We want a talking light-up toy robot on the shelves next autumn, for children from three up: a chunky humanoid in glossy red, with black trim and amber windows. It should sing, tell stories, say poems, record the child's voice and dance, each from its own button on the belly. Face, chest and both hands light up. Dancing means driving about a hard floor at 0.15 m/s or more on fresh cells, and finding its own way off when it meets a wall, with nobody steering. The child poses head and arms by hand and they stay put: arms through at least 160 degrees, head at least 40 each way.

Plan on 100,000 a year. With its arms down it has to fit a carton space 260 mm tall, 155 wide and 100 deep, and weigh under 400 g with cells in. It runs at 4.5 V on ordinary household cells and takes about 3 W with everything going. It must pass EN 71-1 and EN 62115. The cells have to be out of reach without a tool, and whatever fastens their cover must stay with the cover. The colours mustn't rub off, because children will scrape it along skirting boards.

We make components for other people and have our own lines and toolroom, so I'd like most of the parts to be ones that we can make and put together here with plain hand tools. Anything electrical should come from a catalogue, with nothing tied to one obscure supplier. I need a factory cost under 6.50 dollars without cells and carton, so question every motor and every bearing. How you get there is up to you.

---

The hard part of this brief is one sentence: it drives about and finds its own way off a wall, inside 3 W and a small cost. I start there and build the figure round the answer.

**Getting off a wall with one motor**

The obvious layout is a motor for each wheel, with a bumper switch. Two small 1.8 W motors take 3.6 W before a lamp is lit, which breaks the power target, and they cost a second motor, gear train and driver. I use one motor and let the wall do the steering. Two wheels sit in a turret that swivels freely about a vertical shaft, and the same shaft drives one of them. When the robot is blocked, the drive swings the turret until the wheels find a free direction. No sensor is needed, and no wire crosses the swivel.

A 130-size motor gives about 7,000 rpm and 1 mN m under load. Pinions of 8 teeth drive gears of 32 and 36, then a crown gear of 16: 4 × 4.5 × 2 = 36:1. That is 194 rpm on tyres of 9 mm radius, or 0.18 m/s. At about 60% efficiency the axle gets some 20 mN m. The driven tyre grips with about 0.87 N, so it slips at 0.87 × 9 = 8 mN m, well before the motor stalls.

Only one wheel is fixed to the axle; the other runs free. The driven one is on the crown gear's side, so that its push and the shaft's torque turn the turret the same way. The push acts 11.8 mm from the swivel, and the shaft adds 4.5/0.8 = 5.6 mm of equivalent lever, so the swivelling moment is 17.4 mm times the push. Rolling freely takes about 0.19 N, or 3.3 mN m; at a wall it is 15 mN m. Friction has to lie between the two. The robot's nose, about 2 N, rests on a dry ring of 11 mm mean radius: 2 × 0.35 × 11 = 7.7 mN m, and about 9.6 with neck and tyres. The ring's size also keeps the turret from cocking: it resists 2 × 11.5 = 23 mN m, while the grip at the floor, 21.5 mm below, tips with 0.87 × 21.5 = 19.

A flange on the turret runs 0.5 mm above the base plate. If a child lifts the toy or pulls the turret, the flange lands there first, because the neck still has 0.9 mm to the pinion below it.

**Stacking it into a robot**

4.5 V means three cells. C cells would add roughly 100 g or more to a toy that I estimate at 330 g, and pass 400 g. AAA cells hold less than half the charge of AA. So it is three AA side by side in the back, in a bay 46.6 mm wide. The board stands behind the belly keys. From key face to battery door this is 67 mm, which suits the 100 mm depth. The motor stands upright under the board: its pocket ends 68.5 mm above the floor and the board begins at 73. The two gear stages fold back on themselves, so the motor is only 1 mm off the turret's axis.

Walking legs would need more drives, so both legs are one flared skirt, part of the body shell, that hides the wheels. Two rear wheels are pressed on an axle that turns in the base plate, 35 mm behind the turret's axis.

**Shells, colours and light**

At 100,000 a year the plastic parts are injection moulded. I split body, helmet and arms into front and rear halves. A left and right split would put a seam through the visor, chest window and keys. Front and rear halves also let every boss, rib and half-bearing be drawn along one direction, with 2 degrees of draft at the glossy rims. Walls are about 2 mm of red ABS, and six screws close the body.

Paint would be the cheap way to black trim, but it rubs off. Instead, ten black ABS pieces are moulded in colour and held by 2 mm pegs, headed over to 3.4 mm behind the shell. Those on legs and forearms lie in pockets 0.6 mm deep. Visor, chest lens, ear domes and hands are amber ABS of the transparent grade. Low diamonds on visor and chest lens spread the light. One ear dome serves both sides, one arc key serves four places and one pinion serves two, which saves tools.

**Joints a child can turn**

Each arm's two halves form a hollow flanged peg, trapped between the body halves. A rubber ring, squeezed by 0.27 of its 1.5 mm, holds the pose. Even if all of an 18 g arm hung at the fingertip, 76 mm out, it would need 0.018 × 9.81 × 76 = 13 mN m; I expect 20 to 50 from the ring. A lug stops the arm after 180 degrees, so the lamp wires in the 4 mm bore never wind up. The neck works likewise, 45 degrees each way.

The five keys slide 0.8 mm on the domes of one silicone mat, which carry carbon pills down to the board.

**Small metal and gears**

Gears and front wheels are acetal, which runs well on 2 mm steel shafts. The bearings are greased moulded holes; ball bearings would spend money on loads of a few newtons. Rear wheels are PP, tyres TPE. The crown gear and the driven wheel straddle one rib with 0.07 mm of float each way, which sets the depth of the mesh. The gear case is two ABS halves, screwed to the base plate, and ribs of both shells hold the motor's pocket so that the drive cannot rock. Cell contacts are 0.3 mm plated steel strip. Conical springs press with (9 − 3.7) × 1.15 = 6 N.

**Supply and wires**

A slide switch cuts everything. The board uses catalogue parts: a controller, sound memory, transistors for the lamps, a guard against reversed cells and self-resetting fuses. These are not in the model yet; their types must be chosen and placed before release. The controller is to cut the motor after 0.3 s above 0.6 A. Supply, motor, sound and lamps have plugs of four different series, so none fits a wrong socket; the three lamps are alike. The rear shell's leads are fixed in a comb and keep 120 mm or more of free length, so the shell can lie open beside the front while they are plugged. Two ribs keep their slack out of the seam.

**Putting it together**

The turret, compound gear and motor are laid into the gear case one by one, turned until they mesh, and closed in. The turret goes down through the base plate from above and the case is screwed on. Trim, keys, mat and board go into the body front. The base slides onto rails there, head and arms are laid in, the plugs pushed home and the rear shell screwed on. Screws open it again for service, but the trim is staked and the hands are glued, so those are replaced whole.

The battery door hooks in with two tabs and has one screw. Its thread cuts through the door's eye once; after that a thin waist runs free there and the screw stays with the door.

**Check against the brief**

- Size: met, 230 mm tall of 260, 136 wide of 155, about 87 deep of 100 with arms down.
- Mass: 330 g by estimate, to be weighed.
- Speed: met by calculation, 0.18 m/s on fresh cells against 0.15.
- Leaving a wall: to be tested. It needs 9.6/17.4 = 0.55 N of grip, so a dusty floor may defeat it unless the ring is made slicker, and a carpet that drags hard will make it wander. The thrust ring must stay dry.
- Posing: travel met, 180 degrees at the arms against 160 and 45 each way at the neck against 40; holding to be tested, and an arm that sags needs more squeeze on its ring.
- Voltage: met, 3 × 1.5 = 4.5 V. Power: about 3 W on average, to be measured; current peaks of 0.8 A are 3.6 W. If the average is higher, the speaker's resistor must grow.
- Five functions and four lit places: keys, lamps, speaker and microphone are drawn; the circuit is still to be completed and the firmware is still to be written.
- Cell cover: met for the cells, needs a screwdriver. The screw's 2.6 mm thread catches behind a 2.1 mm eye; its hold against a pull is to be tested, and if it slips the eye must be narrower.
- EN 71-1 and EN 62115: to be tested.
- Colours: met, all coloured through.
- Own lines, hand tools, catalogue parts: met for the moulded parts, the screwed assembly and the electrics drawn so far, except the bare board and the cell contacts, which are made to drawing. Heading the trim's pegs takes a hot punch, the gears and wheels a hand press, and the leads a soldering iron.
- Volume and date: moulding suits 100,000 a year, but cavities, assembly time and a tool schedule for next autumn must be worked out.
- Cost: not costed; parts, moulding and assembly must be priced against 6.50 dollars before release. One motor, moulded bearings, shared parts and no sensors for steering serve it.

The weak spot I accept is the short wheelbase. With 2 N of 3.2 N on the turret, the weight lies only about 13 mm behind the front axle. A pushed robot will nod forward, and two pegs under the toes, 0.8 mm off the floor, catch it. They stand 22 mm ahead of the axle, and raising both arms forward shifts the weight by at most 2 × 18 × 76/330 = 8 mm, so it stays behind the axle.

design.py (build123d, millimetres) builds the pieces and their assembly, and ends with product, the parts list, where each made piece names the folder of its shop programs. Its other words: bodies: what moves as one, the first standing still; joins: how the copies of a body hold; joints: a tree, each at 0 in the pose drawn; holds_by: the pair that keeps a setting, or hand, or load; stops: copies that meet at the end of a range; couples: gears, screws, belts and cables; rolls: how it runs on the floor; cables: drawn only; order: each copy with the way it comes from, and how far; show: about six seconds of the product at work; along: threaded on before the wire is fixed; bends: pressed aside as the other moves; yearly: how many are made in a year; spec: the ratings, loads, sizes and flows of such a product; drives: what moves each axis; tools: tool points with their payload. Part 1 of 3:

FILE: design.py
"""CHAMP talking light-up toy robot: moulded shells on a bump-and-go drive. It faces -Y, and its left is +X."""

import math
from bisect import bisect
from functools import cache

from build123d import *


# ---- Moulding
WALL = 2.0
DRAFT = 0.75  # degrees, on bosses, ribs and pockets
CORE_TAPER = 0.01  # of pegs and of the pins that core screw holes, about 0.6 degrees
SKIN_DRAFT = 2.0  # degrees, where a glossy shell meets its parting
SEAT_GAP = 0.04  # under trim that lies on a shell
POCKET, POCKET_GAP = 0.6, 0.12  # how deep the black inserts of legs and forearms lie in their shells, and their play a side
LEAD_IN = 0.4  # on lips, pegs, sockets and seats
LIP_HEIGHT, LIP_WALL = 1.6, 0.9  # the front halves' lip
HELMET_LIP_Z, BODY_LIP_Z = ((141, 158), (196.5, 211)), (6, 104)
SPIGOT = 0.8  # how deep a boss stands in the pillar that it is screwed to
SHELL_SCREW, SMALL_SCREW = 2.6, 2.3
HEAD_SEAT = 2.0  # plastic under a screw's head
PEG_D, STAKE_D, STAKE_HEIGHT = 2.0, 3.4, 0.9  # the pegs of trim and visor, and their staked heads

# ---- Skins. A skin is a list of runs that meet in creases, and each run is lofted through its rows:
# (z, middle x, half width, depth, fullness, drop, vee, cleft). A pair of numbers is (front, rear)
# drop lowers a row toward its front, vee toward its middle, and cleft is the depth of the crease between the legs.
CLEFT_WIDTH = 24
SKIRT_Z = 3
SOLE = ((SKIRT_Z, 0, 49.3, (44.8, 41), (3, 3.3), -0.6, 0, (10, 6)), (13.8, 0, 49.3, (44.4, 40.7), (3, 3.3), 0, 0, (10, 6)))
SHINS = ((16, 0, 47.5, (41.8, 38.6), (3, 3.3), 0.2, 0, (9.8, 5.8)), (26, 0, 46.2, (37.8, 35.3), (3, 3.2), 1.5, 0.5, (8.5, 5)),
         (36, 0, 44.2, (34.3, 31.5), (3, 3.1), 3.8, 2, (7.2, 4)), (44.2, 0, 42, (32.6, 29), 3, 6.2, 4, (6.5, 3.4)))
KNEES = ((45.5, 0, 40.3, (31.7, 27.6), 3, 6.2, 4, (6.2, 3.2)), (58, 0, 40.2, (30.7, 26.9), 3, -1.5, 9, (5.2, 3)))
HIPS = ((61.7, 0, 36.7, (27.3, 24.8), (2.9, 3), 0, 7.5, (4.5, 2.6)), (69.5, 0, 34.7, (27, 24.5), (2.7, 3), 0.5, 5, (1.5, 1)))
BELLY = (HIPS[-1], (70.3, 0, 35.2, (29.3, 25.4), (2.55, 3), 0.5, 4.8, 0), (72.3, 0, 35.5, (31.6, 25.9), (2.45, 3), 0.5, 4.3, 0),
         (79, 0, 36, (35, 26.2), (2.25, 3), 1.5, 1, 0), (88, 0, 36.5, (36.3, 26.4), (2.2, 3), 2.5, -4.5, 0), (94.7, 0, 36.8, (35.3, 26), (2.2, 3), (3.8, 0), (-11.3, -7), 0))
# The chest's lower edge runs level into the parting, where a rise would lock it in the mould
CHEST = (BELLY[-1], (96.4, 0, 37.7, (35.3, 26.2), (2.55, 3), (3.6, 0), (-10.6, -6.5), 0), (100.5, 0, 39.3, (35, 26.4), (2.6, 2.95), (3, 0), (-8.5, -5), 0),
         (109.3, 0, 41.3, (34, 26.4), (2.6, 2.8), (1.5, 0), (-3.2, -2), 0), (119, 0, 41.5, (32.8, 26.2), (2.6, 2.8), 0, 0, 0), (126.5, 0, 40.6, (30.4, 25.3), (2.6, 2.8), 0, 0, 0),
         (131.3, 0, 39, (26.3, 23.3), (2.6, 2.7), 0, 0, 0), (134.2, 0, 35.2, (21.3, 19.8), 2.6, 0.3, 0, 0), (135.3, 0, 29, 15.5, 2.6, 0.5, 0, 0))
BODY = (SOLE, (SOLE[-1], (15.2, 0, 48.8, (43.7, 40.1), (3, 3.3), 0.1, 0, (10, 6)), SHINS[0]),
        SHINS, (SHINS[-1], (45.1, 0, 41.4, (32.3, 28.5), 3, 6.2, 4, (6.4, 3.3)), KNEES[0]),
        KNEES, (KNEES[-1], (60.4, 0, 39.2, (29.7, 26.3), 3, -1, 8.5, (5, 2.9)), HIPS[0]), HIPS, BELLY, CHEST)
BODY_ROOM = ((
    (-3, 0, 47.3, (42.9, 39.1), (3, 3.3), 0, 0, (10, 6)), (10.5, 0, 47.2, (42.3, 38.7), (3, 3.3), 0, 0, (10, 6)), (17, 0, 45.4, (39.5, 36.4), (3, 3.3), 0.2, 0, (9.8, 5.8)),
    (26, 0, 44.2, (35.9, 33.4), (3, 3.2), 1.5, 0.5, (8.5, 5)), (36, 0, 42, (32.3, 29.4), (3, 3.1), 3.8, 2, (7.2, 4)), (45.5, 0, 38.3, (29.8, 25.8), 3, 5.5, 4, (6.2, 3.2)),
    (55, 0, 37.6, (28.4, 24.8), 3, 0, 8, (5.4, 3)), (61.5, 0, 34.7, (25.4, 22.9), (2.9, 3), 0, 7.5, (4.5, 2.6)), (69.5, 0, 32.7, (25.2, 22.7), (2.7, 3), 0.5, 5, (1.5, 1)),
    (74.5, 0, 33.5, (30.2, 24), (2.4, 3), 0.8, 3.3, 0), (80, 0, 34, (33.2, 24.3), (2.25, 3), 1.8, 0.3, 0), (88, 0, 34.5, (34.4, 24.5), (2.2, 3), 2.5, -4.5, 0),
    (95, 0, 34.8, (33.4, 24.2), (2.2, 3), (3.8, 0), (-11.3, -7), 0), (102, 0, 36.6, (32.9, 24.4), (2.7, 3.1), (2.7, 0), (-7.5, -4.5), 0),
    (109.3, 0, 36.8, (32, 24.4), (2.95, 3.2), (1.5, 0), (-3.2, -2), 0),
    (119, 0, 36.8, (30.8, 24.2), (3, 3.2), 0, 0, 0), (125.8, 0, 36.7, (28.6, 23.4), (2.9, 3.1), 0, 0, 0), (130, 0, 35.9, (25, 21.7), (2.7, 2.8), 0, 0, 0),
    (132.4, 0, 33, (20.3, 18.6), 2.6, 0.3, 0, 0), (133.3, 0, 28, 15, 2.6, 0.5, 0, 0)),)
HELMET = ((
    (137.9, 0, 21.5, 21.5, 2.05, -0.4), (141.5, 0, 30.5, (31.5, 29.5), (2.1, 2.15)), (148, 0, 36.7, (38.3, 36), (2.1, 2.2)), (156, 0, 40.2, (42.2, 40), (2.1, 2.25)),
    (166, 0, 41.7, (43.5, 42), (2.1, 2.25)), (177, 0, 42, (43, 42.5), (2.15, 2.25)), (187, 0, 40.8, (41.8, 41.3), (2.15, 2.25)), (196, 0, 38.2, (39.3, 38.5), (2.15, 2.2)),
    (204, 0, 34, (35, 34), (2.1, 2.15)), (211, 0, 28.5, (29, 28.5), 2.05), (216.5, 0, 22, 22, 2), (220.3, 0, 13, 13, 2), (221.7, 0, 4, 4, 2, 0.1)),)
CREST = (((210, 0, 8, 25, 2.3), (216, 0, 8.2, (29.5, 26), 2.4), (220.5, 0, 7.8, (29, 24.5), 2.4), (223.5, 0, 6.3, (25.5, 21), 2.3), (226.3, 0, 4.1, (19.5, 16), 2.3),
          (228.8, 0, 2.2, (11.5, 9.5), 2.2), (230, 0, 0.8, 3.4, 2, 0.1)),)
CREST_ROOM = (((208, 0, 5.5, 22, 2.3), (215, 0, 6, (25, 22), 2.4), (220, 0, 5.7, (25, 21), 2.4), (223, 0, 4.2, (21.5, 17.5), 2.3), (225.3, 0, 2.4, (15, 12), 2.3), (226.6, 0, 0.9, 5, 2, 0.1)),)
BUMP = (((208, 18.6, 4, (16, 9), 2.3), (212, 19.2, 5.4, (20.3, 12), 2.4), (215, 19.2, 5.3, (19.5, 12), 2.4), (217.6, 19.2, 4.4, (15, 9.5), 2.3), (219.2, 18.8, 2, (6, 4), 2.2, 0.1)),)
# The arm hangs along -Z from its shoulder axis. The shoulder's rows run along X, and their middle is a z.
ARM_X = 39.15
SHOULDER = (((ARM_X, 0, 17, 17, 2, -0.3), (47, 1, 17.2, 17.3, 2), (55, 3.4, 16.3, 16.3, 2.1), (61, 5.7, 14.2, 13.8, 2.2), (65, 6.8, 11.2, 10, 2.2),
             (67.2, 7, 6.5, 5.5, 2.1), (67.9, 7, 2, 1.7, 2, 0.1)),)
WRIST_X, WRIST_Z = 55.4, -52
CUFF = ((WRIST_Z, WRIST_X, 9.2, 9, 2.2, -0.2), (-51.3, WRIST_X, 9.8, 9.6, 2.2), (-48.5, WRIST_X, 9.8, 9.6, 2.2), (-47.7, WRIST_X, 9.3, 9.1, 2.2))
FOREARM = (CUFF[-1], (-46, 55.3, 10.4, (9.8, 10.2), 2.4), (-40, 54.9, 11.5, (10.3, 11.6), 2.5), (-32, 54.6, 12.4, (10.6, 13.4), 2.5),
           (-26.5, 54.9, 11.9, (10.3, 15), 2.5, -0.5), (-24.5, 55.1, 10.7, (8.9, 14.3), 2.4, -0.5))
UPPER_ARM = (FOREARM[-1], (-19, 54.9, 11.1, (9.1, 15.8), 2.4), (-9, 54.9, 11.5, (10.8, 15), 2.4), (2, 54.5, 10.3, (10, 11), 2.4))
LIMB = (CUFF, FOREARM, UPPER_ARM)
ARM_WALL = 1.7
LIMB_ROOM = (((WRIST_Z + ARM_WALL, WRIST_X, 7.7, 7.5, 2.2, -0.2), (-47, WRIST_X, 7.8, 7.6, 2.25), (-40, 54.9, 9.7, (8.6, 9.8), 2.5), (-32, 54.6, 10.6, (8.8, 11.6), 2.5),
              (-24.5, 55.1, 9.1, (7.3, 12.7), 2.4), (-19, 54.9, 9.4, (7.4, 14), 2.4), (-9, 54.9, 9.8, (9.1, 13.3), 2.4), (4, 54.5, 8, (8, 9), 2.4)),)
HAND_WALL = 1.5
PALM = (((-74.6, 56.4, 4.8, 1.8, 2.3, -0.1), (-72.5, 56.4, 7.9, 4.2, 2.5), (-67.5, 56.7, 10.1, (6.5, 5.8), 2.5), (-61, 56.6, 10.2, (7.8, 6.8), 2.4),
         (-56, 56, 9.3, (7.8, 7.3), 2.3), (WRIST_Z - 0.1, WRIST_X, 7.9, 7.2, 2.2, 0.2)),)
FINGER = (((-14, 0, 1.2, 1.2, 2, -0.1), (-13, 0, 2.7, 3.2, 2.1), (-10.5, 0, 3.4, (5.7, 5.6), 2.2), (-5, 0, 3.4, (7.9, 6.9), 2.3), (-1, 0, 3.1, (8.2, 5.5), 2.3), (2.5, 0, 2, (6, 3), 2.2)),)
FINGERS = ((51.5, -60.6, 0.92), (56.9, -62.2, 1), (62, -59.6, 0.92))  # knuckle x and z, and share of the middle finger's depth
THUMB = (((-70, 44.8, 0.9, 0.9, 2, -0.1), (-69, 44.8, 2.2, 2.5, 2), (-66.5, 45.2, 2.9, 3.6, 2.1), (-61, 47, 3.3, 4.2, 2.1), (-56, 49.6, 3.3, 4.2, 2.1), (-53.3, 52, 2.4, 3, 2)),)

# ---- Head
EAR_Z, EAR_RING_R, EAR_RING_X, EAR_R, EAR_TIP_X = 177.3, 18, 44.8, 14.9, 52
EAR_FLANGE_R, EAR_FLANGE_X, EAR_WALL = 16.1, 41.6, 1.5
LAMP_Z, LAMP_SIZE, LAMP_Y, LAMP_SLANT = 212.9, (6, 7), -32.6, 23  # the crest's oval front, and the half axes of it
RECESS_Z, RECESS_D, RECESS_Y = 213.6, 5, -29
BROW_TOP = ((0, 202.6), (11, 201.7), (22, 198.7), (31.5, 194), (37.4, 190))
BROW_FOOT = ((0, 191.6), (11, 191.1), (22, 189), (31.5, 185.7), (38, 182.7))
BROW_END_Y = -19.6  # blunt ends, so that they fill
BROW_PEGS = ((-20, 194.3), (0, 196.5), (20, 194.3))
VISOR_TOP = ((0, 190), (17.5, 188.3), (27, 185.7), (35, 182.4))
VISOR_FOOT = ((0, 168.1), (17.5, 169.4), (27, 171.5), (35, 174))
VISOR_SUNK, LENS_FLANGE, LENS_GAP = 0.8, 1.3, 0.15
CHIN_PEGS, VISOR_EYE_R = ((-20, 166.2), (0, 164.4), (20, 166.2)), 3.3  # the helmet's pegs through the visor's lower edge
FACET, FACET_HEIGHT = (3.2, 4.6), 0.3  # the diffusing diamonds of visor and chest lens
MOUTH_Z, MOUTH_PITCH, MOUTH_RIBS, MOUTH_HALF, MOUTH_TAPER = 153.6, 2.75, 4, 7.8, 0.35
HELMET_SCREWS, HELMET_MEET = ((-19, 205), (19, 205), (0, 149)), -8
LAMP_POST_Y, VISOR_LED_Z = 3, 179
NECK_R, NECK_TOP, NECK_RANGE = 20, 137.8, 45
COLLAR_R, COLLAR_SEAT_R, COLLAR_BORE_R, NECK_STOP = 11, 15, 6, 3
COLLAR_Z = (131, 132.6, 135.8)  # under and over the flange, and under the friction ring's seat
RING_CORD, RING_SQUEEZE, NECK_SQUEEZE = 1.5, 0.27, 0.22  # the greased friction rings of shoulders and neck

# ---- Body
SIDE_X, SHOULDER_Z = 38.85, 116.5
STRAP = ((23, 129), (29.6, 124.8), (32.6, 130), (33.6, 139), (24.2, 139))
HIP_BLOCK_X = (12.6, 22.7)
BEZEL_OUTSIDE = ((0, 128), (11, 127.5), (20.5, 125.6), (26.6, 121.4), (29.5, 114), (29, 107.6), (25.9, 103.6), (21, 102.4), (15.3, 104.8), (9.3, 108.7), (4.3, 110.8), (0, 111.3))
BEZEL_INSIDE = ((0, 124.5), (10.8, 124), (19, 122.2), (23.9, 118.9), (25.9, 113.4), (25.4, 109.2), (23.6, 106.9), (20.9, 106.3), (16.6, 108.4), (10.4, 112.7), (4.6, 115), (0, 115.6))
BEZEL_PEGS = ((-15, 125.1), (15, 125.1), (-21, 104.3), (21, 104.3))
KNEE_INNER = ((16.1, 39.2), (16.1, 44), (16.5, 47.7), (19.5, 49.6))
KNEE_OUTER = ((29.3, 40.9), (28.2, 44.8), (27, 48.3), (25, 49.4))
KNEE_STEP = (((15.6, 35.4), (15.6, 40)), ((30.6, 37.2), (29.7, 41.7)))  # the red block between knee patch and vent
KNEE_BUTTON, KNEE_PEGS = (22, 44.6), ((19.3, 43.5), (25, 44.5))
VENT_TOP = ((9.8, 34.3), (22.5, 36), (37.1, 36.4))
VENT_FOOT = ((14.2, 25.2), (24.7, 24.8), (34.5, 24.8))
VENT_RIBS, VENT_PEGS = 4, ((18, 30), (28, 30.5))
SHIN_PLATE = (((4.5, 14.8), (5, 25), (6, 34)), ((35, 14.8), (39.2, 22.5), (41.2, 31), (40.6, 39.5)))
BODY_SCREWS, BODY_MEET = tuple((side * x, z) for x, z in ((22, 127.6), (30, 97), (37, 29)) for side in (-1, 1)), -3

# ---- Arms
LEFT_SWING, RIGHT_SWING, SWING_RANGE = 44, -4, (-45, 135)  # degrees forward from hanging
PEG_R, PEG_BORE_R, STUB_R, STUB_X = 5, 2, 4.5, 29.5  # the shoulder peg
FLANGE_R, FLANGE_X, LUG_R = 7, (33, 35.1), 12
RING_X = FLANGE_X[0] - 0.15 - RING_CORD / 2
ELBOW_Z, ELBOW_R, ELBOW_X = -23.5, 4.8, (43.2, 68)
SHOULDER_PATCH = ((39.8, 0.4), (46, 0.2), (52.7, 1.9), (57.9, 6), (59.8, 12), (59.3, 23))
SHOULDER_PATCH_BACK, PATCH_PROUD = ((38, -3.6), (50, -3.2), (56.5, -5), (60.5, -11)), 0.15
PATCH_THICKNESS, SHOULDER_WALL = 1.1, (2.1, ARM_WALL)  # the front wall is thicker, for the patch's pocket
SHOULDER_PEGS, FOREARM_PEGS = ((45.5, 6.5), (53.5, 8)), ((53.2, -32.3), (53.5, -39.2))
FOREARM_PATCH, FOREARM_RIBS = (((49.7, -29.5), (56.7, -29.5)), ((50.8, -42), (56.4, -42))), 7
ARM_SCREWS = ((55.5, -3), (59.3, -35.7))
WRIST_NECK, WRIST_FLANGE = (6.2, 5.3), 1.1  # half axes of the hand's oval neck, and how far its flange stands out
HAND_LED_Z = -50.2
HAND_PINS, HAND_PIN_R, HAND_PIN_LENGTH = ((45.6, -64), (WRIST_X + 4.6, -52.1)), 0.65, 1.4  # they line up the halves

# ---- Keys, board and sound
KEY_Z, KEY_RING, KEY_SPOKE, ROUND_KEY_R = 88, (8.6, 15.6), 6.8, 4.4
KEY_TOP_Y, KEY_CROWN_R = -38.6, 55
KEY_SEAT_Y, KEY_FLANGE, KEY_GAP, KEY_TRAVEL = -29.5, 1.0, 0.25, 0.8
DOME_PITCH_R, DOME_HEIGHT, DOME_PRELOAD, MAT_THICKNESS = 12, 5, 0.25, 1.0
PILL_D, PILL_THICKNESS = 3, 0.5  # the carbon pills that close the keys' pads
BOARD_Y, BOARD_THICKNESS, BOARD_HALF, BOARD_Z = -23.5, 1.6, 24, (73, 123.5)
BOARD_SCREWS, BOARD_HOLE, BOARD_CORNER = ((-20, KEY_Z), (20, KEY_Z), (0, 107.8)), 2.5, 6
CHEST_LED_Z, WIRE_D = 119.8, 0.9
# Supply, motor, lamps and sound each have a plug of another series, so that none fits a wrong socket. The three lamps are alike.
# Poles, pitch, hole in the board, the socket's width, its two long sides, its height, and the height with the plug
SERIES = {"XH": (2, 2.5, 1, 7.4, (-3.4, 2.35), 7, 9.8), "PH": (2, 2, 0.75, 5.9, (-2.8, 1.7), 6, 8),
          "ZH": (2, 1.5, 0.73, 4.5, (-2.2, 1.3), 4.5, 5.8), "PicoBlade": (4, 1.25, 0.5, 6.75, (-1.15, 2.05), 4.2, 5.5)}
SOCKETS = {"supply": (18.5, 98, "XH"), "motor": (-19.5, 98, "PH"), "sound": (9.5, 119, "PicoBlade"),
           "left hand": (19.5, 113, "ZH"), "right hand": (-19.5, 113, "ZH"), "visor": (-9, 119, "ZH")}
COMB_Z, COMB_Y, COMB_SLOTS, COMB_SLOT = 90, 5, {"microphone": 10, "speaker": 14, "supply": 18}, 1.9  # it holds the rear shell's leads, a pair in each slot
FENCE_X, FENCE_Y, FENCE_Z = 23.6, -4, (76, 106)  # two ribs keep the slack of those leads from the screw pillars and the seam
RIB = 1.2
SPEAKER_Z, SPEAKER_D, SPEAKER_Y, SPEAKER_DEPTH, CLAMP_SCREW_X = 36, 29, 19.5, 7, 19.8
PAD_D, PAD_THICKNESS, PAD_SQUEEZE = 12, 2, 0.65  # the foam between magnet and clamp
CLAMP_Y = SPEAKER_Y - SPEAKER_DEPTH - PAD_THICKNESS + PAD_SQUEEZE
MIC_Z, MIC_Y, MIC_D, MIC_PORT, SLEEVE_D, SLEEVE_LENGTH = 127.3, 20.3, 6, 2.8, 7.6, 3.8

# ---- Cell bay
PLINTH_HALF, PLINTH_Z, PLINTH_Y = 26.5, (50.3, 124), 28.5
CELL_PITCH, CELL_Y, CELL_LENGTH = 15.6, 19, 50.3  # three AA cells, IEC LR6
BAY_HALF, BAY_Z, BAY_FLOOR_Y, BAY_WALL = 23.3, (63, 118.5), 11.6, 1.6
DOOR_THICKNESS, DOOR_SCREW_Z, DOOR_TAB_X, DOOR_EAR_R = 1.6, 57, 12, 4
DOOR_Y = PLINTH_Y - DOOR_THICKNESS
# The door's screw is captive: its thread cuts its way through the door's eye once, and then its waist runs free there.
# Undone, the thread lies clear between the eye and the body's pilot. The head is sunk in the door's ear.
DOOR_SCREW_LENGTH, DOOR_SCREW_WAIST, WAIST_D, DOOR_EYE_D, DOOR_EYE_LENGTH = 12, 6.7, 1.8, 2.1, 1.4
DOOR_SEAT_Y = PLINTH_Y - 2.2
DOOR_FOOT_Y, DOOR_PILOT_Y = DOOR_SEAT_Y - DOOR_EYE_LENGTH, DOOR_SEAT_Y - DOOR_SCREW_WAIST
SWITCH_AT, SWITCH_Y, SWITCH_SCREW_X = (14.8, 56.6), 25.2, 9
SWITCH_SIZE, KNOB_SIZE, SWITCH_TRAVEL, SWITCH_PITCH, SWITCH_PIN = (12.7, 6.6, 6.4), (3.9, 3, 5), 2.2, 4.7, 6  # SS12D10 slide switch
SWITCH_BACK_Y = SWITCH_Y - SWITCH_SIZE[2]
STRIP, STRIP_BEND_R, CONTACT_Y, CONTACT_CORNER = 0.3, 0.6, (BAY_FLOOR_Y + 0.05, 24.4), 0.3  # CONTACT_Y: a plate's foot and top, which stays 1.2 under the door's tabs
PIP_D, PIP_HEIGHT = 4, 0.9  # the raised pip meets a cell's plus, or centres a spring
TAIL_WIDTH, TAIL_LENGTH, TAIL_ANGLE, TAIL_ROOT_Y = 2.8, 2.6, 40, BAY_FLOOR_Y - 1.55
# A conical spring of 1.15 N/mm under each cell's minus presses with 4.8 to 6.3 N, on cells from 49.2 to 50.5 long.
SPRING_WIRE, SPRING_D, SPRING_FREE = 0.5, (7.6, 4.4), 9
SPRING_FITTED = BAY_Z[1] - BAY_Z[0] - 2 * STRIP - PIP_HEIGHT - CELL_LENGTH

# ---- Base and drive
PLATE_Z, PLATE_THICKNESS = 9.6, 1.6
PLATE_KEYS = ((22, -38), (14, 34.8))  # x and y of the tips of the keys that locate the plate in the front and the rear shell
THRUST_RING = (10.6, 11.5)  # the gear case rests on this ring of the turret; it runs dry, and the well inside it catches the neck's grease
TURRET_Y, TURRET_R, TURRET_Z, TURRET_NECK_R, TURRET_SCREW_Y = -10, 19, (2.4, 20.5), 3, 12
# The turret's flange runs clear over the base plate, and lands on it when the turret is pulled
TURRET_FLANGE_R, TURRET_FLANGE_THICKNESS, TURRET_FLANGE_GAP = TURRET_R + 2, 1.3, 0.5
TURRET_FLANGE_Z = PLATE_Z + PLATE_THICKNESS + TURRET_FLANGE_GAP
PINION_GAP = TURRET_FLANGE_GAP + 0.4  # between the turret's neck and the pinion under it, so that the flange lands first
SHAFT_D, SHAFT_CHAMFER, RUNNING_BORE, PRESS_BORE = 2, 0.25, 2.15, 1.94  # all pressed bores sit on knurls, which are not drawn
BORE_FLOOR, CLOSE_BORE = 0.8, 2.1  # pressed bores are blind, so that the shaft bottoms in them; CLOSE_BORE guides the drive shaft
AXLE_Z, AXLE_LENGTH, WHEEL_X, WHEEL_WIDTH, WHEEL_RIM_R = 9, 28.6, 8.9, 5, 7
AXLE_END_X = WHEEL_X + WHEEL_WIDTH - BORE_FLOOR
TURRET_WALL, TYRE_WIDTH, TYRE_STRETCH = 1.5, WHEEL_WIDTH - 1.2, 0.05
# The crown gear's journal butts on the driven wheel, and the two straddle one rib, which sets the depth of the crown's mesh
AXLE_RIB, JOURNAL_D, END_FLOAT, JOURNAL_X = 1.3, 3.6, 0.07, WHEEL_X - 1
AXLE_RIBS = ((JOURNAL_X, 5, JOURNAL_D), (-JOURNAL_X, 5, SHAFT_D), (-WHEEL_X - WHEEL_WIDTH - 1, 3.5, SHAFT_D))  # middle x, half length, and what runs in it
JOURNAL_ENDS = (JOURNAL_X - AXLE_RIB / 2 - END_FLOAT, JOURNAL_X + AXLE_RIB / 2 + END_FLOAT)
REAR_AXLE_Y, REAR_WHEEL_R, REAR_WHEEL_X = 25, 8, 27
REAR_AXLE_LENGTH = 2 * (REAR_WHEEL_X + WHEEL_WIDTH + 0.5 - BORE_FLOOR)
SKID_AT, SKID_Z = (28, -32), 0.8
MODULE, PINION_TEETH, COMPOUND_TEETH, OUTPUT_TEETH, CROWN_TEETH = 0.5, 8, 32, 36, 16
PROFILE_SHIFT, BACKLASH, PINION_FACE, PINION_LENGTH = 0.35, 0.04, 3.6, 5
CROWN_ROOT_X, CROWN_TOOTH_HEIGHT = 2.8, 1.05
CROWN_HUB, CROWN_LENGTH = (x - CROWN_ROOT_X for x in JOURNAL_ENDS)
CROWN_TOOTH = ((3.9, 0.17, 0.47), (4.3, 0.16, 0.68), (4.9, 0.12, 0.79))  # radius, half width at the tip and at the root
COMPOUND_X = -MODULE * (PINION_TEETH + OUTPUT_TEETH) / 2
MOTOR_X = COMPOUND_X + MODULE * (PINION_TEETH + COMPOUND_TEETH) / 2
CASE_HALF, CASE_DEPTH, CASE_Z, CASE_WALL, CASE_EAR_X = 21.6, 11.6, (21.5, 41.8), 1.5, 25.6
CASE_SCREWS = ((-17.3, 46.4), (14.8, 31))
PINION_Z, SHAFT_LENGTH, OUTPUT_Z, COMPOUND_Z, PIN_Z = 12.4, 15, 24.35, 25.5, 23.6
SHAFT_Z, SPIGOT_D, SPIGOT_TOP = PINION_Z + BORE_FLOOR, 3, 30.8  # the output gear's spigot is the drive shaft's top bearing
COMPOUND_LENGTH, COMPOUND_STEP, OUTPUT_LENGTH, GEAR_FACE, PIN_LENGTH = 12, 6.8, 4.7, 2.4, 16
MOTOR_SIZE, MOTOR_BOSSES, MOTOR_SHAFT = (20.1, 15.1, 25), (6.15, 10), 9.5  # size 130
MOTOR_POCKET_Y = MOTOR_SIZE[1] / 2 + 0.05 + CASE_WALL
MOTOR_RIB_X, MOTOR_RIB_Z = 9, (61.6, 67.6)  # two ribs of each shell hold the motor's pocket between them, so that the drive can't rock

TAN_DRAFT = math.tan(math.radians(DRAFT))
FRONT, REAR = -1, 1


# ---- Sculpted surfaces
@cache
def half(runs, side):
    """The rows of one side of a skin."""
    return tuple(tuple(tuple(v[side == REAR] if isinstance(v, tuple) else v for v in (*row, 0, 0, 0)[:8]) for row in run) for run in runs)


@cache
def grown(runs, by):
    """A skin that is larger all round, or smaller."""
    rows = [row for run in runs for row in run]
    low, high, wide, deep = rows[0][0], rows[-1][0], max(r[2] for r in rows), max(r[3] for r in rows)
    return tuple(tuple((r[0] + by * (2 * r[0] - low - high) / (high - low), r[1], r[2] * (1 + by / wide), r[3] * (1 + by / deep), *r[4:]) for r in run) for run in runs)


@cache
def eased(rows, pitch=2.5):
    """Rows at even steps, on curves that pass through the given ones and never overshoot them."""
    steps = [math.hypot(b[0] - a[0], max(abs(b[1] - a[1]) + abs(b[2] - a[2]), abs(b[3] - a[3]))) for a, b in zip(rows, rows[1:])]
    rates = [[(v - u) / h for u, v in zip(a, b)] for a, b, h in zip(rows, rows[1:], steps)]
    slopes = [rates[0], *([2 * p * q / (p + q) if p * q > 0 else 0 for p, q in zip(a, b)] for a, b in zip(rates, rates[1:])), rates[-1]]
    out, count = [], max(round(sum(steps) / pitch), 3 * len(steps))
    for i in range(count + 1):
        s, k = i * sum(steps) / count, 0
        while k < len(steps) - 1 and s > steps[k]:
            s, k = s - steps[k], k + 1
        t, h = s / steps[k], steps[k]
        out.append(tuple((1 + 2 * t) * (1 - t) ** 2 * a + t * (1 - t) ** 2 * h * p + t * t * (3 - 2 * t) * b + t * t * (t - 1) * h * q
                         for a, b, p, q in zip(rows[k], rows[k + 1], slopes[k], slopes[k + 1])))
    return out


def lean(row):
    """How much of a row's superellipse lies behind the parting plane, so that its rim has draft."""
    return min((math.tan(math.radians(SKIN_DRAFT)) * row[3] / row[2]) ** (1 / (row[4] - 1)), 0.4)


def spot(row, x):
    """The point of a row at x, in front of the parting plane."""
    z, middle, wide, deep, n, drop, vee, cleft = row
    e, aside = lean(row), math.hypot(x - middle, 1)
    rise = (max(1 - abs((x - middle) / wide) ** n * (1 - e ** n), 0) ** (1 / n) - e) / (1 - e)
    rise -= cleft / deep * max(1 - aside / CLEFT_WIDTH, 0) ** 2
    return x, -deep * rise, z - drop * rise - vee * (1 - aside / math.hypot(wide, 1))


def section(row, cleft):
    """A row as a spline from rim to rim; its points crowd toward a cleft."""
    e, n = lean(row), row[4]
    rim = (1 - e ** n) ** (1 / n)
    shares = [k / 20 * (0.3 + 0.7 * abs(k) / 20) for k in range(-20, 21)] if cleft else [k / 8 for k in range(-8, 9)]
    turns = [s * math.atan2(rim, e) for s in shares]
    xs = [row[1] + row[2] / rim * math.sin(t) / (abs(math.sin(t)) ** n + math.cos(t) ** n) ** (1 / n) for t in turns]
    return Edge.make_spline([spot(row, x) for x in xs], parameters=shares)


@cache
def skin(runs, side=FRONT, by=0):
    """The solid between one side of a skin and the parting plane y = 0."""
    runs = grown(half(runs, side), by)
    sections = [[section(row, runs[0][0][7]) for row in eased(run)] for run in runs]
    faces = [Shell.make_loft([Wire([s]) for s in run]).face() for run in sections]
    ends = [sections[0][0], sections[-1][-1]]
    chords = [Edge.make_line(s @ 0, s @ 1) for s in ends]
    rim = [e for f in faces for e in f.edges() if abs((e @ 0.5).Y) < 1e-3]
    solid = Solid(Shell([*faces, *(Face(Wire([s, c])) for s, c in zip(ends, chords)), Face(Wire.combine(rim + chords, 1e-4)[0])]))
    return solid.mirror(Plane.XZ) if side == REAR else solid


def surface_y(run, x, z):
    """Where the front of a run lies at x and z."""
    rows = eased(half((run,), FRONT)[0], 0.8)
    k = min(max(bisect(rows, z, key=lambda row: spot(row, x)[2]), 1), len(rows) - 1)
    a, b = spot(rows[k - 1], x), spot(rows[k], x)
    return a[1] + (b[1] - a[1]) * (z - a[2]) / (b[2] - a[2])


def lifted(run, x, z, lift):
    """The point at x and z that stands a lift off the front of a run."""
    y = surface_y(run, x, z)
    slope = math.hypot(1, surface_y(run, x + 0.5, z) - surface_y(run, x - 0.5, z), (surface_y(run, x, z + 1) - surface_y(run, x, z - 1)) / 2)
    return Vector(x, y - lift * slope / math.hypot(1, slope / 4), z)


def curve(points):
    """A smooth line through points (x, z) of the parting plane."""
    return Edge.make_spline([(x, 0, z) for x, z in points], parameters=list(range(len(points))))


def across(points):
    """Points from the middle outward, with their mirror images before them."""
    return (*((-x, z) for x, z in points[:0:-1]), *points)


def between(first, second, share):
    return tuple((a + (c - a) * share, b + (d - b) * share) for (a, b), (c, d) in zip(first, second))


def beside(points, by):
    """A row of points, moved to the left of its way."""
    ways = [Vector(*points[min(k + 1, len(points) - 1)]) - Vector(*points[max(k - 1, 0)]) for k in range(len(points))]
    return tuple((x - by * w.Y / w.length, z + by * w.X / w.length) for (x, z), w in zip(points, ways))


def pillow(run, first, second, foot, top, edge, capped=True):
    """A relief on the front of a run between two rows of points: foot high at its rim, rounding up to top over edge. It reaches far into the shell."""
    rails = curve(first), curve(second)
    length, count = rails[0].length, min(max(round(rails[0].length), 14), 44)
    round_up = lambda distance: 1 - (1 - min(distance / edge, 1)) ** 2.5
    spread = lambda n: [(k / n + (1 - math.cos(math.pi * k / n)) / 2 * 3) / 4 for k in range(n + 1)]
    grid = []
    for u in spread(count):
        a, b = (rail.position_at(u) for rail in rails)
        along = round_up(min(u, 1 - u) * length) if capped else 1
        grid.append([lifted(run, (p := a + (b - a) * v).X, p.Z, foot + (top - foot) * along * round_up(min(v, 1 - v) * (b - a).length)) for v in spread(12)])
    face = Face.make_surface_from_array_of_points(grid, tol=0.015)
    return Solid.extrude(face, (0, min(face.bounding_box().size.Y + top + 3, -face.bounding_box().max.Y - 0.5), 0))


def pocket(runs, first, second):
    """The recess in the front of a skin for an insert that lies between two rows of points."""
    xs, zs = zip(*first, *second)
    wider = lambda v, values: v + POCKET_GAP * (2 * v - min(values) - max(values)) / (max(values) - min(values))
    rails = (curve([(wider(x, xs), wider(z, zs)) for x, z in row]) for row in (first, second[::-1]))
    return through(*rails, y=(-60, -3)).cut(Pos(0, POCKET, 0) * skin(runs))


def through(*edges, y=(-60, 0)):
    """A prism along Y on an outline in the parting plane; open ends are joined by straight lines."""
    gaps = [Edge.make_line(a @ 1, b @ 0) for a, b in zip(edges, (*edges[1:], edges[0])) if (a @ 1 - b @ 0).length > 1e-6]
    return Solid.extrude(Pos(0, y[0], 0) * Face(Wire([*edges, *gaps])), (0, y[1] - y[0], 0))


def swapped(shape):
    """A skin whose rows run along X."""
    return shape.mirror(Plane((0, 0, 0), z_dir=(1, 0, -1)))


def pair(shape):
    return [shape, shape.mirror(Plane.YZ)]


# ---- Drafted features along Y, the pull of the shells
def pin(x, z, y0, y1, radius, draft=1):
    """A cone that has its radius at y0 and grows toward y1; it shrinks if draft is -1."""
    plane, length = Plane((x, y0, z), x_dir=(1, 0, 0), z_dir=(0, y1 - y0, 0)), abs(y1 - y0)
    return Solid.make_cone(radius, radius + draft * TAN_DRAFT * length, length, plane) if draft else Solid.make_cylinder(radius, length, plane)


def block(xs, zs, y0, y1, draft=1):
    """A box that has its size at y0 and grows toward y1; it shrinks if draft is -1."""
    (x0, x1), (z0, z1), more = sorted(xs), sorted(zs), draft * TAN_DRAFT * abs(y1 - y0)
    if y1 < y0:
        x0, x1, z0, z1, more = x0 - more, x1 + more, z0 - more, z1 + more, -more
    return Pos(x0, min(y0, y1), z0) * Solid.make_wedge(x1 - x0, abs(y1 - y0), z1 - z0, -more, -more, x1 - x0 + more, z1 - z0 + more)


def turned(profile, axis=Axis.Z):
    """A solid of revolution from points (radius, place along the axis)."""
    plane = Plane(axis.position, z_dir=axis.direction)
    return Solid.revolve(Face(Wire.make_polygon([plane.from_local_coords((r, 0, h)) for r, h in profile])), 360, axis)


def pilot(x, z, y0, y1, screw):
    """The cored hole for a tapping screw, with its lead-in."""
    depth, r = abs(y1 - y0), 0.4 * screw
    return turned([(0, -0.1), (r + 0.4, -0.1), (r, 0.4), (r - CORE_TAPER * depth, depth), (0, depth)], Axis((x, y0, z), (0, y1 - y0, 0)))


def well(x, z, meet, screw, more=0):
    """The way of a screw through a rear shell: socket for the boss, shank hole, and the well for its head."""
    seat, r = meet + HEAD_SEAT, screw + 0.1 + more
    if more:
        return pin(x, z, seat - more, 60, r)
    return turned([(0, meet - 1), (screw + 0.3 + LEAD_IN, meet - 1), (screw + 0.1, meet - SPIGOT + LEAD_IN), (screw + 0.1, meet), (screw / 2 + 0.15, meet), (screw / 2 + 0.15, seat), (r, seat),
                   (r + TAN_DRAFT * (60 - seat), 60), (0, 60)], Axis((x, 0, z), (0, 1, 0)))


def pillar(x, z, meet, screw, y1=60):
    return pin(x, z, meet - SPIGOT, y1, screw + 1.15)


def peg(x, z, y0, seat, staked):
    """A peg from y0 through its seat: headed when staked, and as moulded so much longer, with a point."""
    r, head = PEG_D / 2 - CORE_TAPER * (seat - y0), STAKE_D / 2
    more = STAKE_HEIGHT * (head / r) ** 2
    tip, thin = seat + more + LEAD_IN / 3, r - CORE_TAPER * more
    end = [(r, seat), (head, seat), (head, seat + STAKE_HEIGHT), (0, seat + STAKE_HEIGHT)] if staked else [(thin, tip - LEAD_IN), (thin - LEAD_IN, tip), (0, tip)]
    return turned([(0, y0), (PEG_D / 2, y0), *end], Axis((x, 0, z), (0, 1, 0)))


def peg_seats(run, pegs, inward):
    """Each peg's x and z, the y of the shell's outside there, and the y of the flat seat of its head."""
    return [(x, z, surface_y(run, x, z), round(max(lifted(run, x + dx, z + dz, -inward).Y for dx, dz in ((2, 0), (-2, 0), (0, 2), (0, -2))), 1)) for x, z in pegs]


def lip(room, z_range, inner, outer, y, taper=0):
    """A band beside the rim of a room, on the +X side; its outer face leans in by taper, as a lead-in."""
    rim = [(r[2], r[0]) for r in eased(room) if z_range[0] < r[0] < z_range[1]]

    def outline(at, out):
        a, b = curve(beside(rim, -inner)), curve(beside(rim, -out)[::-1])
        return Pos(0, at, 0) * Wire([a, Edge.make_line(a @ 1, b @ 0), b, Edge.make_line(b @ 1, a @ 0)])

    if taper:
        return Solid.make_loft([outline(y[0], outer), outline(y[1], outer - taper)], ruled=True)
    return Solid.extrude(Face(outline(y[0], outer)), (0, y[1] - y[0], 0))


def diamonds(run, lift, inside, z_middle):
    """The low pyramids of a lens, on a lattice, wherever all four corners are inside."""
    (w, h), out = FACET, []
    for j in range(-9, 10):
        for i in range(-12, 12):
            x, z = (i + j % 2 / 2) * w, z_middle + j * h / 2
            corners = [(x + dx * 0.46 * w, z + dz * 0.46 * h) for dx, dz in ((1, 0), (0, 1), (-1, 0), (0, -1))]
            if all(inside(*c) for c in corners):
                feet = [lifted(run, *c, lift - 0.08) for c in corners]
                tips = lifted(run, x, z, lift + FACET_HEIGHT), lifted(run, x, z, lift - 0.6)
                out.append(Solid(Shell([Face(Wire.make_polygon([a, b, tip])) for tip in tips for a, b in zip(feet, feet[1:] + feet[:1])])))
    return out


def within(window):
    """A test of whether a point (x, z) lies in the outline of a prism."""
    outline = window.faces().filter_by(GeomType.PLANE).sort_by(Axis.Y)[-1]
    return lambda x, z: outline.is_inside((x, outline.center().Y, z))


# ---- Head
HELMET_RUN = HELMET[0]
EAR_AXIS = Axis((0, 0, EAR_Z), (1, 0, 0))
BROW_SEATS, CHIN_SEATS = (peg_seats(HELMET_RUN, pegs, WALL + LENS_FLANGE + 0.5) for pegs in (BROW_PEGS, CHIN_PEGS))


def own_half(shape, side):
    return shape.split(Plane.XZ, Keep.TOP if side == FRONT else Keep.BOTTOM)


def visor_window(less=0, draft=0):
    """The window's outline, smaller by less at the helmet's surface, and drawn along Y with draft."""
    def outline(y):
        inset = lambda x, z: less + draft * TAN_DRAFT * (surface_y(HELMET_RUN, x, z) + WALL - y)
        top, foot = (curve(across([(x - inset(x, z) * x / row[-1][0], z + way * inset(x, z)) for x, z in row])) for row, way in ((VISOR_TOP, -1), (VISOR_FOOT, 1)))
        return Pos(0, y, 0) * Wire([top, Edge.make_line(top @ 1, foot @ 1), foot, Edge.make_line(foot @ 0, top @ 0)])

    return Solid.make_loft([outline(-50), outline(-5)], ruled=True)


def lamp_barrel(inset, y):
    """The oval barrel at the crest's front, with a slanted face at y."""
    ovals = [Wire.make_ellipse(LAMP_SIZE[0] - inset + more, LAMP_SIZE[1] - inset + more, Plane((0, at, LAMP_Z), x_dir=(1, 0, 0), z_dir=(0, 1, 0))) for at, more in ((-40, -0.25), (-12, 0.6))]
    slant = math.radians(LAMP_SLANT)
    return Solid.make_loft(ovals).split(Plane((0, y, LAMP_Z), z_dir=(0, math.cos(slant), -math.sin(slant))))


def helmet_room(side, more=0):
    with BuildPart() as room:
        add(skin(HELMET, side, more - WALL))
        add(skin(CREST_ROOM, side, more))
        add(pair(skin(BUMP, side, more - WALL)))
        if side == FRONT:
            add(lamp_barrel(WALL - more, RECESS_Y + WALL + 0.6 - more))
    return room.part


def ear_socket():
    """The hole for an ear dome, with the groove for its flange."""
    hole, groove, x0, x1 = EAR_R + 0.1, EAR_FLANGE_R + 0.15, EAR_FLANGE_X - 0.05, EAR_FLANGE_X + EAR_WALL + 0.05
    return turned([(0, 30), (hole, 30), (hole, x0 - 0.05), (groove, x0), (groove, x1), (hole, x1 + 0.05), (hole, 70), (0, 70)], EAR_AXIS)


def collar_bore(more=0):
    z0, r = COLLAR_Z[0], COLLAR_R - 1.8 + more
    return turned([(0, z0 - 20), (COLLAR_BORE_R, z0 - 20), (COLLAR_BORE_R, z0 + 1.7), (r, z0 + 1.5), (r, NECK_TOP + 5), (0, NECK_TOP + 5)])


def helmet_outside(side):
    """One half of the helmet as a solid: crest, bumps, ear rings and neck collar."""
    under, over, seat = COLLAR_Z
    with BuildPart() as helmet:
        add(skin(HELMET, side))
        add(skin(CREST, side))
        add(pair(skin(BUMP, side)))
        ring = turned([(0, 33), (EAR_RING_R + 0.4, 33), (EAR_RING_R, EAR_RING_X - 1.2), (EAR_RING_R - 0.3, EAR_RING_X - 0.5), (EAR_RING_R - 1.1, EAR_RING_X - 0.05), (0, EAR_RING_X + 0.5)], EAR_AXIS)
        add(pair(own_half(ring, side)))
        collar = turned([(0, under - 1), (COLLAR_SEAT_R, under - 1), (COLLAR_SEAT_R, over - 0.1), (COLLAR_R, over + 0.1), (COLLAR_R, seat - 0.1),
                         (COLLAR_SEAT_R, seat + 0.1), (COLLAR_SEAT_R, NECK_TOP + 1), (0, NECK_TOP + 1)])
        add(own_half(collar, side).split(Plane((0, 0, under - 0.2), z_dir=(0, -side * TAN_DRAFT, 1))))
    return helmet.part


@cache
def make_helmet_front(staked=True):
    with BuildPart() as room:
        add(helmet_room(FRONT))
        add([pin(x, z, HELMET_MEET, -60, SHELL_SCREW) for x, z in HELMET_SCREWS], mode=Mode.SUBTRACT)
    with BuildPart() as helmet:
        add(helmet_outside(FRONT))
        barrel = lamp_barrel(0, LAMP_Y)
        add(barrel.fillet(0.9, barrel.faces().sort_by(Axis.Y)[0].edges()))
        # The mouth's panel and ribs, and the beads under and over the visor
        ribs = [(MOUTH_HALF - MOUTH_TAPER * k, MOUTH_Z - k * MOUTH_PITCH) for k in range(MOUTH_RIBS)]
        add(pillow(HELMET_RUN, *(((-x - 0.8, z + more), (x + 0.8, z + more)) for (x, z), more in ((ribs[0], 1.7), (ribs[-1], -1.6))), 0.3, 0.4, 0.8))
        add([pillow(HELMET_RUN, ((-x, z + 1.1), (x, z + 1.1)), ((-x, z - 1.1), (x, z - 1.1)), 0.55, 1.05, 1.1) for x, z in ribs])
        add(pillow(HELMET_RUN, beside(across(VISOR_FOOT), -0.3), beside(across(VISOR_FOOT), -2.3), 0.12, 0.55, 1))
        add(pillow(HELMET_RUN, beside(across(VISOR_TOP), 1.3), beside(across(VISOR_TOP), 0.3), 0.6, 0.9, 0.6))
        add(room.part, mode=Mode.SUBTRACT)
        add(visor_window(), mode=Mode.SUBTRACT)
        r = RECESS_D / 2
        add(turned([(0, RECESS_Y), (r - 0.1, RECESS_Y), (r, RECESS_Y - 2.4), (r + 2.6, RECESS_Y - 7), (0, RECESS_Y - 7)], Axis((0, 0, RECESS_Z), (0, 1, 0))), mode=Mode.SUBTRACT)
        add([*pair(ear_socket()), collar_bore()], mode=Mode.SUBTRACT)
        # The gap in the collar's flange whose ends meet the body's stop rib
        gap = math.radians(NECK_RANGE)
        corners = [(way * (NECK_STOP / 2 * math.cos(gap) + reach * math.sin(gap)), NECK_STOP / 2 * math.sin(gap) - reach * math.cos(gap)) for way, reach in ((1, 2), (1, 30), (-1, 30), (-1, 2))]
        with BuildSketch(Plane.XY.offset(COLLAR_Z[0] - 1)):
            Polygon(*corners[::-1], align=None)
            Circle(COLLAR_R, mode=Mode.SUBTRACT)
        extrude(amount=COLLAR_Z[1] - COLLAR_Z[0] + 1.2, mode=Mode.SUBTRACT)
        add([pin(x, z, y - 5, seat, PEG_D / 2 + 0.08, 0) for x, z, y, seat in BROW_SEATS], mode=Mode.SUBTRACT)
        add([pilot(x, z, HELMET_MEET, max(lifted(HELMET_RUN, x, z, -WALL - 0.6).Y, HELMET_MEET - 22), SHELL_SCREW) for x, z in HELMET_SCREWS], mode=Mode.SUBTRACT)
        add([peg(x, z, y + 1, seat, staked) for x, z, y, seat in CHIN_SEATS])
        rim = grown(half(HELMET, FRONT), -WALL)[0]
        add([s for zs in HELMET_LIP_Z for s in pair(lip(rim, zs, 0.05, 0.05 + LIP_WALL, (0, LIP_HEIGHT), LEAD_IN))])
    return helmet.part


def helmet_rebates(more=0):
    rim = grown(half(HELMET, FRONT), -WALL)[0]
    return [s for z0, z1 in HELMET_LIP_Z for s in pair(lip(rim, (z0 - 1.3 - 4 * more, z1 + 2.2 + 6 * more), -1.5, LIP_WALL + 0.15 + more, (-1, LIP_HEIGHT + 0.2 + more)))]


@cache
def make_helmet_rear():
    with BuildPart() as room:
        add(helmet_room(REAR))
        add([pillar(x, z, HELMET_MEET, SHELL_SCREW) for x, z in HELMET_SCREWS], mode=Mode.SUBTRACT)
        add(pin(0, VISOR_LED_Z, LAMP_POST_Y, 60, 4), mode=Mode.SUBTRACT)
    with BuildPart() as helmet:
        add(helmet_outside(REAR))
        add(room.part, mode=Mode.SUBTRACT)
        add([pillar(x, z, HELMET_MEET, SHELL_SCREW, 0) for x, z in HELMET_SCREWS])
        add([well(x, z, HELMET_MEET, SHELL_SCREW) for x, z in HELMET_SCREWS], mode=Mode.SUBTRACT)
        add([*pair(ear_socket()), collar_bore()], mode=Mode.SUBTRACT)
        add(helmet_rebates(), mode=Mode.SUBTRACT)
        # Socket for the flange of a 5 mm LED, and the slot for its leads
        y = LAMP_POST_Y
        add(turned([(0, y - 1), (3.25, y - 1), (2.95, y + 0.3), (2.95, y + 1.5), (2.4, y + 1.5), (2, 39.5), (0, 39.5)], Axis((0, 0, VISOR_LED_Z), (0, 1, 0))), mode=Mode.SUBTRACT)
        add(block((-1.3, 1.3), (VISOR_LED_Z - 6, VISOR_LED_Z), y + 11, y - 1), mode=Mode.SUBTRACT)
    return helmet.part


@cache
def make_visor():
    """Its flange has six eyes: the brow's pegs are staked in the upper three, and the helmet's in the lower."""
    seats = BROW_SEATS + CHIN_SEATS
    with BuildPart() as flange:
        add(through(curve(across(beside(BROW_TOP, -3.2)[:4])), curve(across((*beside(VISOR_FOOT, -1.6)[:3], (31, 171)))[::-1]), y=(-60, -5)))
        add([pin(x, z, -60, -5, VISOR_EYE_R, 0) for x, z, y, seat in seats])
        add(Pos(0, SEAT_GAP, 0) * skin(HELMET, FRONT, -WALL), mode=Mode.INTERSECT)
    with BuildPart() as hollow:
        add(skin(HELMET, FRONT, -WALL - LENS_FLANGE))
        add([pin(x, z, seat, -60, STAKE_D / 2 + 0.6) for x, z, y, seat in seats], mode=Mode.SUBTRACT)
    with BuildPart() as visor:
        add(visor_window(LENS_GAP, 1))
        add(skin(HELMET, FRONT, -VISOR_SUNK), mode=Mode.INTERSECT)
        add(flange.part)
        add(hollow.part, mode=Mode.SUBTRACT)
        add([pin(x, z, y - 5, seat + 1, PEG_D / 2 + 0.08, 0) for x, z, y, seat in seats], mode=Mode.SUBTRACT)
        add(diamonds(grown(half(HELMET, FRONT), -VISOR_SUNK)[0], 0, within(visor_window(0.5)), VISOR_LED_Z))
    return visor.part

@cache
def make_brow(staked=True):
    with BuildPart() as brow:
        add(pillow(HELMET_RUN, across(BROW_TOP), across(BROW_FOOT), 1.1, 2.4, 2.2))
        add(Pos(0, -SEAT_GAP, 0) * skin(HELMET), mode=Mode.SUBTRACT)
        split(bisect_by=Plane.XZ.offset(-BROW_END_Y))
        add([peg(x, z, y - 1.3, seat, staked) for x, z, y, seat in BROW_SEATS])
    return brow.part


@cache
def make_ear_dome():
    """About Z, with its flange on z = 0."""
    skirt, tip = EAR_RING_X + 0.8 - EAR_FLANGE_X, EAR_TIP_X - EAR_FLANGE_X
    with BuildPart() as dome:
        with BuildSketch(Plane.XZ):
            with BuildLine():
                Polyline((EAR_R - EAR_WALL - 0.15, skirt), (EAR_R - EAR_WALL, 0), (EAR_FLANGE_R, 0), (EAR_FLANGE_R, EAR_WALL), (EAR_R, EAR_WALL), (EAR_R - 0.1, skirt))
                Spline((EAR_R - 0.1, skirt), (10.5, tip - 2.4), (0, tip), tangents=((-0.2, 1), (-1, 0)))
                Line((0, tip), (0, tip - EAR_WALL))
                Spline((EAR_R - EAR_WALL - 0.15, skirt), (9.7, tip - 3.7), (0, tip - EAR_WALL), tangents=((-0.3, 1), (-1, 0)))
            make_face()
        revolve(axis=Axis.Z)
        # A ring and two circles of dimples scatter the light, and a groove sets the cap off from its band
        with Locations((0, 0, tip - 0.1)):
            Torus(4, 0.55, mode=Mode.SUBTRACT)
        with Locations((0, 0, tip - 3.55)):
            Torus(13.5, 0.75, mode=Mode.SUBTRACT)
        for radius, count, sag in ((7.3, 12, 0.05), (10.9, 18, 1.65)):
            with Locations((0, 0, tip - sag)), PolarLocations(radius, count):
                Sphere(1.35, mode=Mode.SUBTRACT)
    return dome.part


# ---- Body
BEZEL_SEATS = peg_seats(CHEST, BEZEL_PEGS, WALL + LENS_FLANGE + 0.9)
KNEE_SEATS = peg_seats(KNEES, KNEE_PEGS, WALL + 0.7)
VENT_SEATS = peg_seats(SHINS, VENT_PEGS, WALL + 0.7)
LEG_SEATS = [(side * x, z, y, seat) for x, z, y, seat in KNEE_SEATS + VENT_SEATS for side in (-1, 1)]
SHOULDER_AXIS = Axis((0, 0, SHOULDER_Z), (1, 0, 0))
KEY_PLANE = Plane((0, KEY_SEAT_Y, KEY_Z), x_dir=(1, 0, 0), z_dir=(0, -1, 0))


def goggle(points):
    loop = [*points, *((-x, z) for x, z in points[-2:0:-1])]
    return through(Edge.make_spline([(x, 0, z) for x, z in loop], periodic=True, parameters=list(range(len(loop) + 1))), y=(-60, -15))


def goggle_line(by):
    """The chest window's outline, moved outward."""
    return tuple((x if 0 < k < len(BEZEL_INSIDE) - 1 else 0, z) for k, (x, z) in enumerate(beside(BEZEL_INSIDE, by)))


def arc_key_outline(more=0):
    """The upper left key as the robot sees it, about the middle of the ring."""
    with BuildSketch() as outline:
        Circle(KEY_RING[1] + more)
        Circle(KEY_RING[0] - more, mode=Mode.SUBTRACT)
        with Locations((KEY_SPOKE / 2 - more, KEY_SPOKE / 2 - more)):
            Rectangle(30, 30, align=Align.MIN, mode=Mode.INTERSECT)
        fillet(outline.vertices(), max(0.8 + more, 0.5))
    return outline.face()


def key_prisms(more, start, end, draft):
    """The five keys' outlines, drawn out forward from start to end in front of their seat; they shrink if draft is -1."""
    outlines = lambda by: [Wire.make_circle(ROUND_KEY_R + by), *((Rot(0, 0, 90 * k) * arc_key_outline(by)).outer_wire() for k in range(4))]
    ends = zip(outlines(more), outlines(more + draft * TAN_DRAFT * (end - start)))
    return [Solid.make_loft([KEY_PLANE.offset(start) * a, KEY_PLANE.offset(end) * b], ruled=True) for a, b in ends]


def shoulder_bore():
    """The bearings of a shoulder peg, with the seat of its friction ring."""
    seat, bore = STUB_R + RING_CORD - RING_SQUEEZE, PEG_R + 0.12
    return turned([(0, STUB_X - 1), (STUB_R + 0.15, STUB_X - 1), (STUB_R + 0.15, RING_X - 1), (seat, RING_X - 0.95), (seat, FLANGE_X[0] + 0.7), (bore, FLANGE_X[0] + 0.7), (bore, 60), (0, 60)], SHOULDER_AXIS)


def neck_bore():
    seat, z = COLLAR_SEAT_R + RING_CORD - NECK_SQUEEZE, COLLAR_Z[2] - 0.15
    return turned([(0, 132), (COLLAR_R + 0.15, 132), (COLLAR_R + 0.15, z - 0.05), (seat, z), (seat, NECK_TOP - 0.3), (seat + 0.3, NECK_TOP), (seat + 0.3, 160), (0, 160)])


def lug_ways(side):
    """The room that the shoulders' lugs swing in."""
    disc = turned([(0, FLANGE_X[0] - 1), (LUG_R + 0.5, FLANGE_X[0] - 1), (LUG_R + 0.5, FLANGE_X[1] + 1), (0, FLANGE_X[1] + 1)], SHOULDER_AXIS)
    return pair(disc & block((FLANGE_X[0], FLANGE_X[1] + 0.2), (SHOULDER_Z - 15, SHOULDER_Z + 15), 0, 40 * side, -1))


def shoulder_cradles(side):
    """The rib behind each shoulder's flange, and the pad that the flange bears on. In front, two shelves bridge them and stop the lug:
    it lies flat on the upper one, or against the end of the lower one."""
    slot = FLANGE_X[0] - 0.2, FLANGE_X[1] + 0.2
    foot, floor = (-LUG_R, 3 - LUG_R) if side == FRONT else (-LUG_R - 2, -LUG_R - 0.6)
    cradle = block((RING_X - 2, 41), (SHOULDER_Z + foot, SHOULDER_Z + 9), 0, 40 * side).cut(block(slot, (SHOULDER_Z + floor, SHOULDER_Z + 15), 0, 40 * side, -1))
    shelf = block((slot[0] - 1, slot[1] + 1), (SHOULDER_Z - 1.7, SHOULDER_Z - 0.07), -FLANGE_R - 0.3, -40)
    return pair(cradle) + (pair(shelf) if side == FRONT else [])


def plate_key(side, play=0, flare=10):
    """In plan: the wedge that locates the base plate, or with play and more flare, the plate's notch for it."""
    x, y = PLATE_KEYS[side == REAR]
    tip, root = 0.45 + play, 0.45 + play + 8 * math.tan(math.radians(flare))
    corners = [(x - tip, y - side * play), (x + tip, y - side * play), (x + root, y + side * 8), (x - root, y + side * 8)]
    return Solid.extrude(Face(Wire.make_polygon([(*corner, PLATE_Z - 1) for corner in corners])), (0, 0, PLATE_THICKNESS + 2))


def plate_groove(xs, mouth, end):
    """Two tabs that take the base plate between them. Their mouth flares, and their faces close in to 0.05 of the plate at the end."""
    way, middle = math.copysign(1, end - mouth), PLATE_Z + PLATE_THICKNESS / 2
    gap = lambda y: PLATE_THICKNESS / 2 + 0.05 + CORE_TAPER * abs(end - y)
    side = [(mouth - way, gap(mouth) + 1.4), (mouth + way, gap(mouth + way)), (end + 12 * way, gap(end) - 12 * CORE_TAPER)]
    slot = Face(Wire.make_polygon([(xs[0] - 2, y, middle + up * z) for up in (1, -1) for y, z in side[::up]]))
    return block(xs, (middle - gap(mouth) - 1.5, middle + gap(mouth) + 1.5), mouth, end + 6 * way).cut(Solid.extrude(slot, (xs[1] - xs[0] + 4, 0, 0))).solids()


def plate_tabs(side):
    """The grooves and keys for the base plate. It slides into the front shell on a pair of rails, which keep it level until the rear shell is on."""
    grooves = [((15, 29), -36, -41), ((44.3, 50), -2, -24)] if side == FRONT else [((8, 20), 33, 38)]
    return [s for tab in (plate_key(side), *(tab for groove in grooves for tab in plate_groove(*groove))) for s in pair(tab)]


def motor_ribs(side):
    """They reach from a shell to 0.15 off the motor's pocket of the gear case."""
    y = TURRET_Y + side * (MOTOR_POCKET_Y + 0.15)
    return [block((x - RIB / 2 + 0.05, x + RIB / 2 - 0.05), MOTOR_RIB_Z, y, -36 if side == FRONT else BAY_FLOOR_Y - 1) for x in (MOTOR_X - MOTOR_RIB_X, MOTOR_X + MOTOR_RIB_X)]


def wire_guides():
    """On the floor of the cell bay: the comb for the leads, and the fences beside their slack."""
    xs, floor = COMB_SLOTS.values(), BAY_FLOOR_Y - 1
    comb = block((min(xs) - 3, max(xs) + 3), (COMB_Z - RIB / 2, COMB_Z + RIB / 2), COMB_Y, floor)
    slots = [block((x - COMB_SLOT / 2, x + COMB_SLOT / 2), (COMB_Z - 2, COMB_Z + 2), floor - 1.5, 0, 4) for x in xs]
    return [comb.cut(*slots), *pair(block((FENCE_X - RIB / 2, FENCE_X + RIB / 2), FENCE_Z, FENCE_Y, floor))]


def body_outside(side):
    """One half of the body as a solid, with its shoulder straps, flat sides and neck."""
    with BuildPart() as strap:
        with BuildSketch(Plane.XZ):
            Polygon(*STRAP, align=None)
        extrude(amount=-32 * side, taper=DRAFT)
        add(skin((CHEST[4:],), side, 0.85), mode=Mode.INTERSECT)
    with BuildPart() as body:
        add(skin(BODY, side))
        add(pair(strap.part))
        add(pair(block((SIDE_X, 50), (92, 140), 0, 30 * side)), mode=Mode.SUBTRACT)
        add(own_half(turned([(0, 131), (NECK_R + 1.2, 131), (NECK_R + 0.2, 135), (NECK_R, NECK_TOP - 0.8), (NECK_R - 0.6, NECK_TOP - 0.1), (0, NECK_TOP + 0.2)]), side))
    return body.part
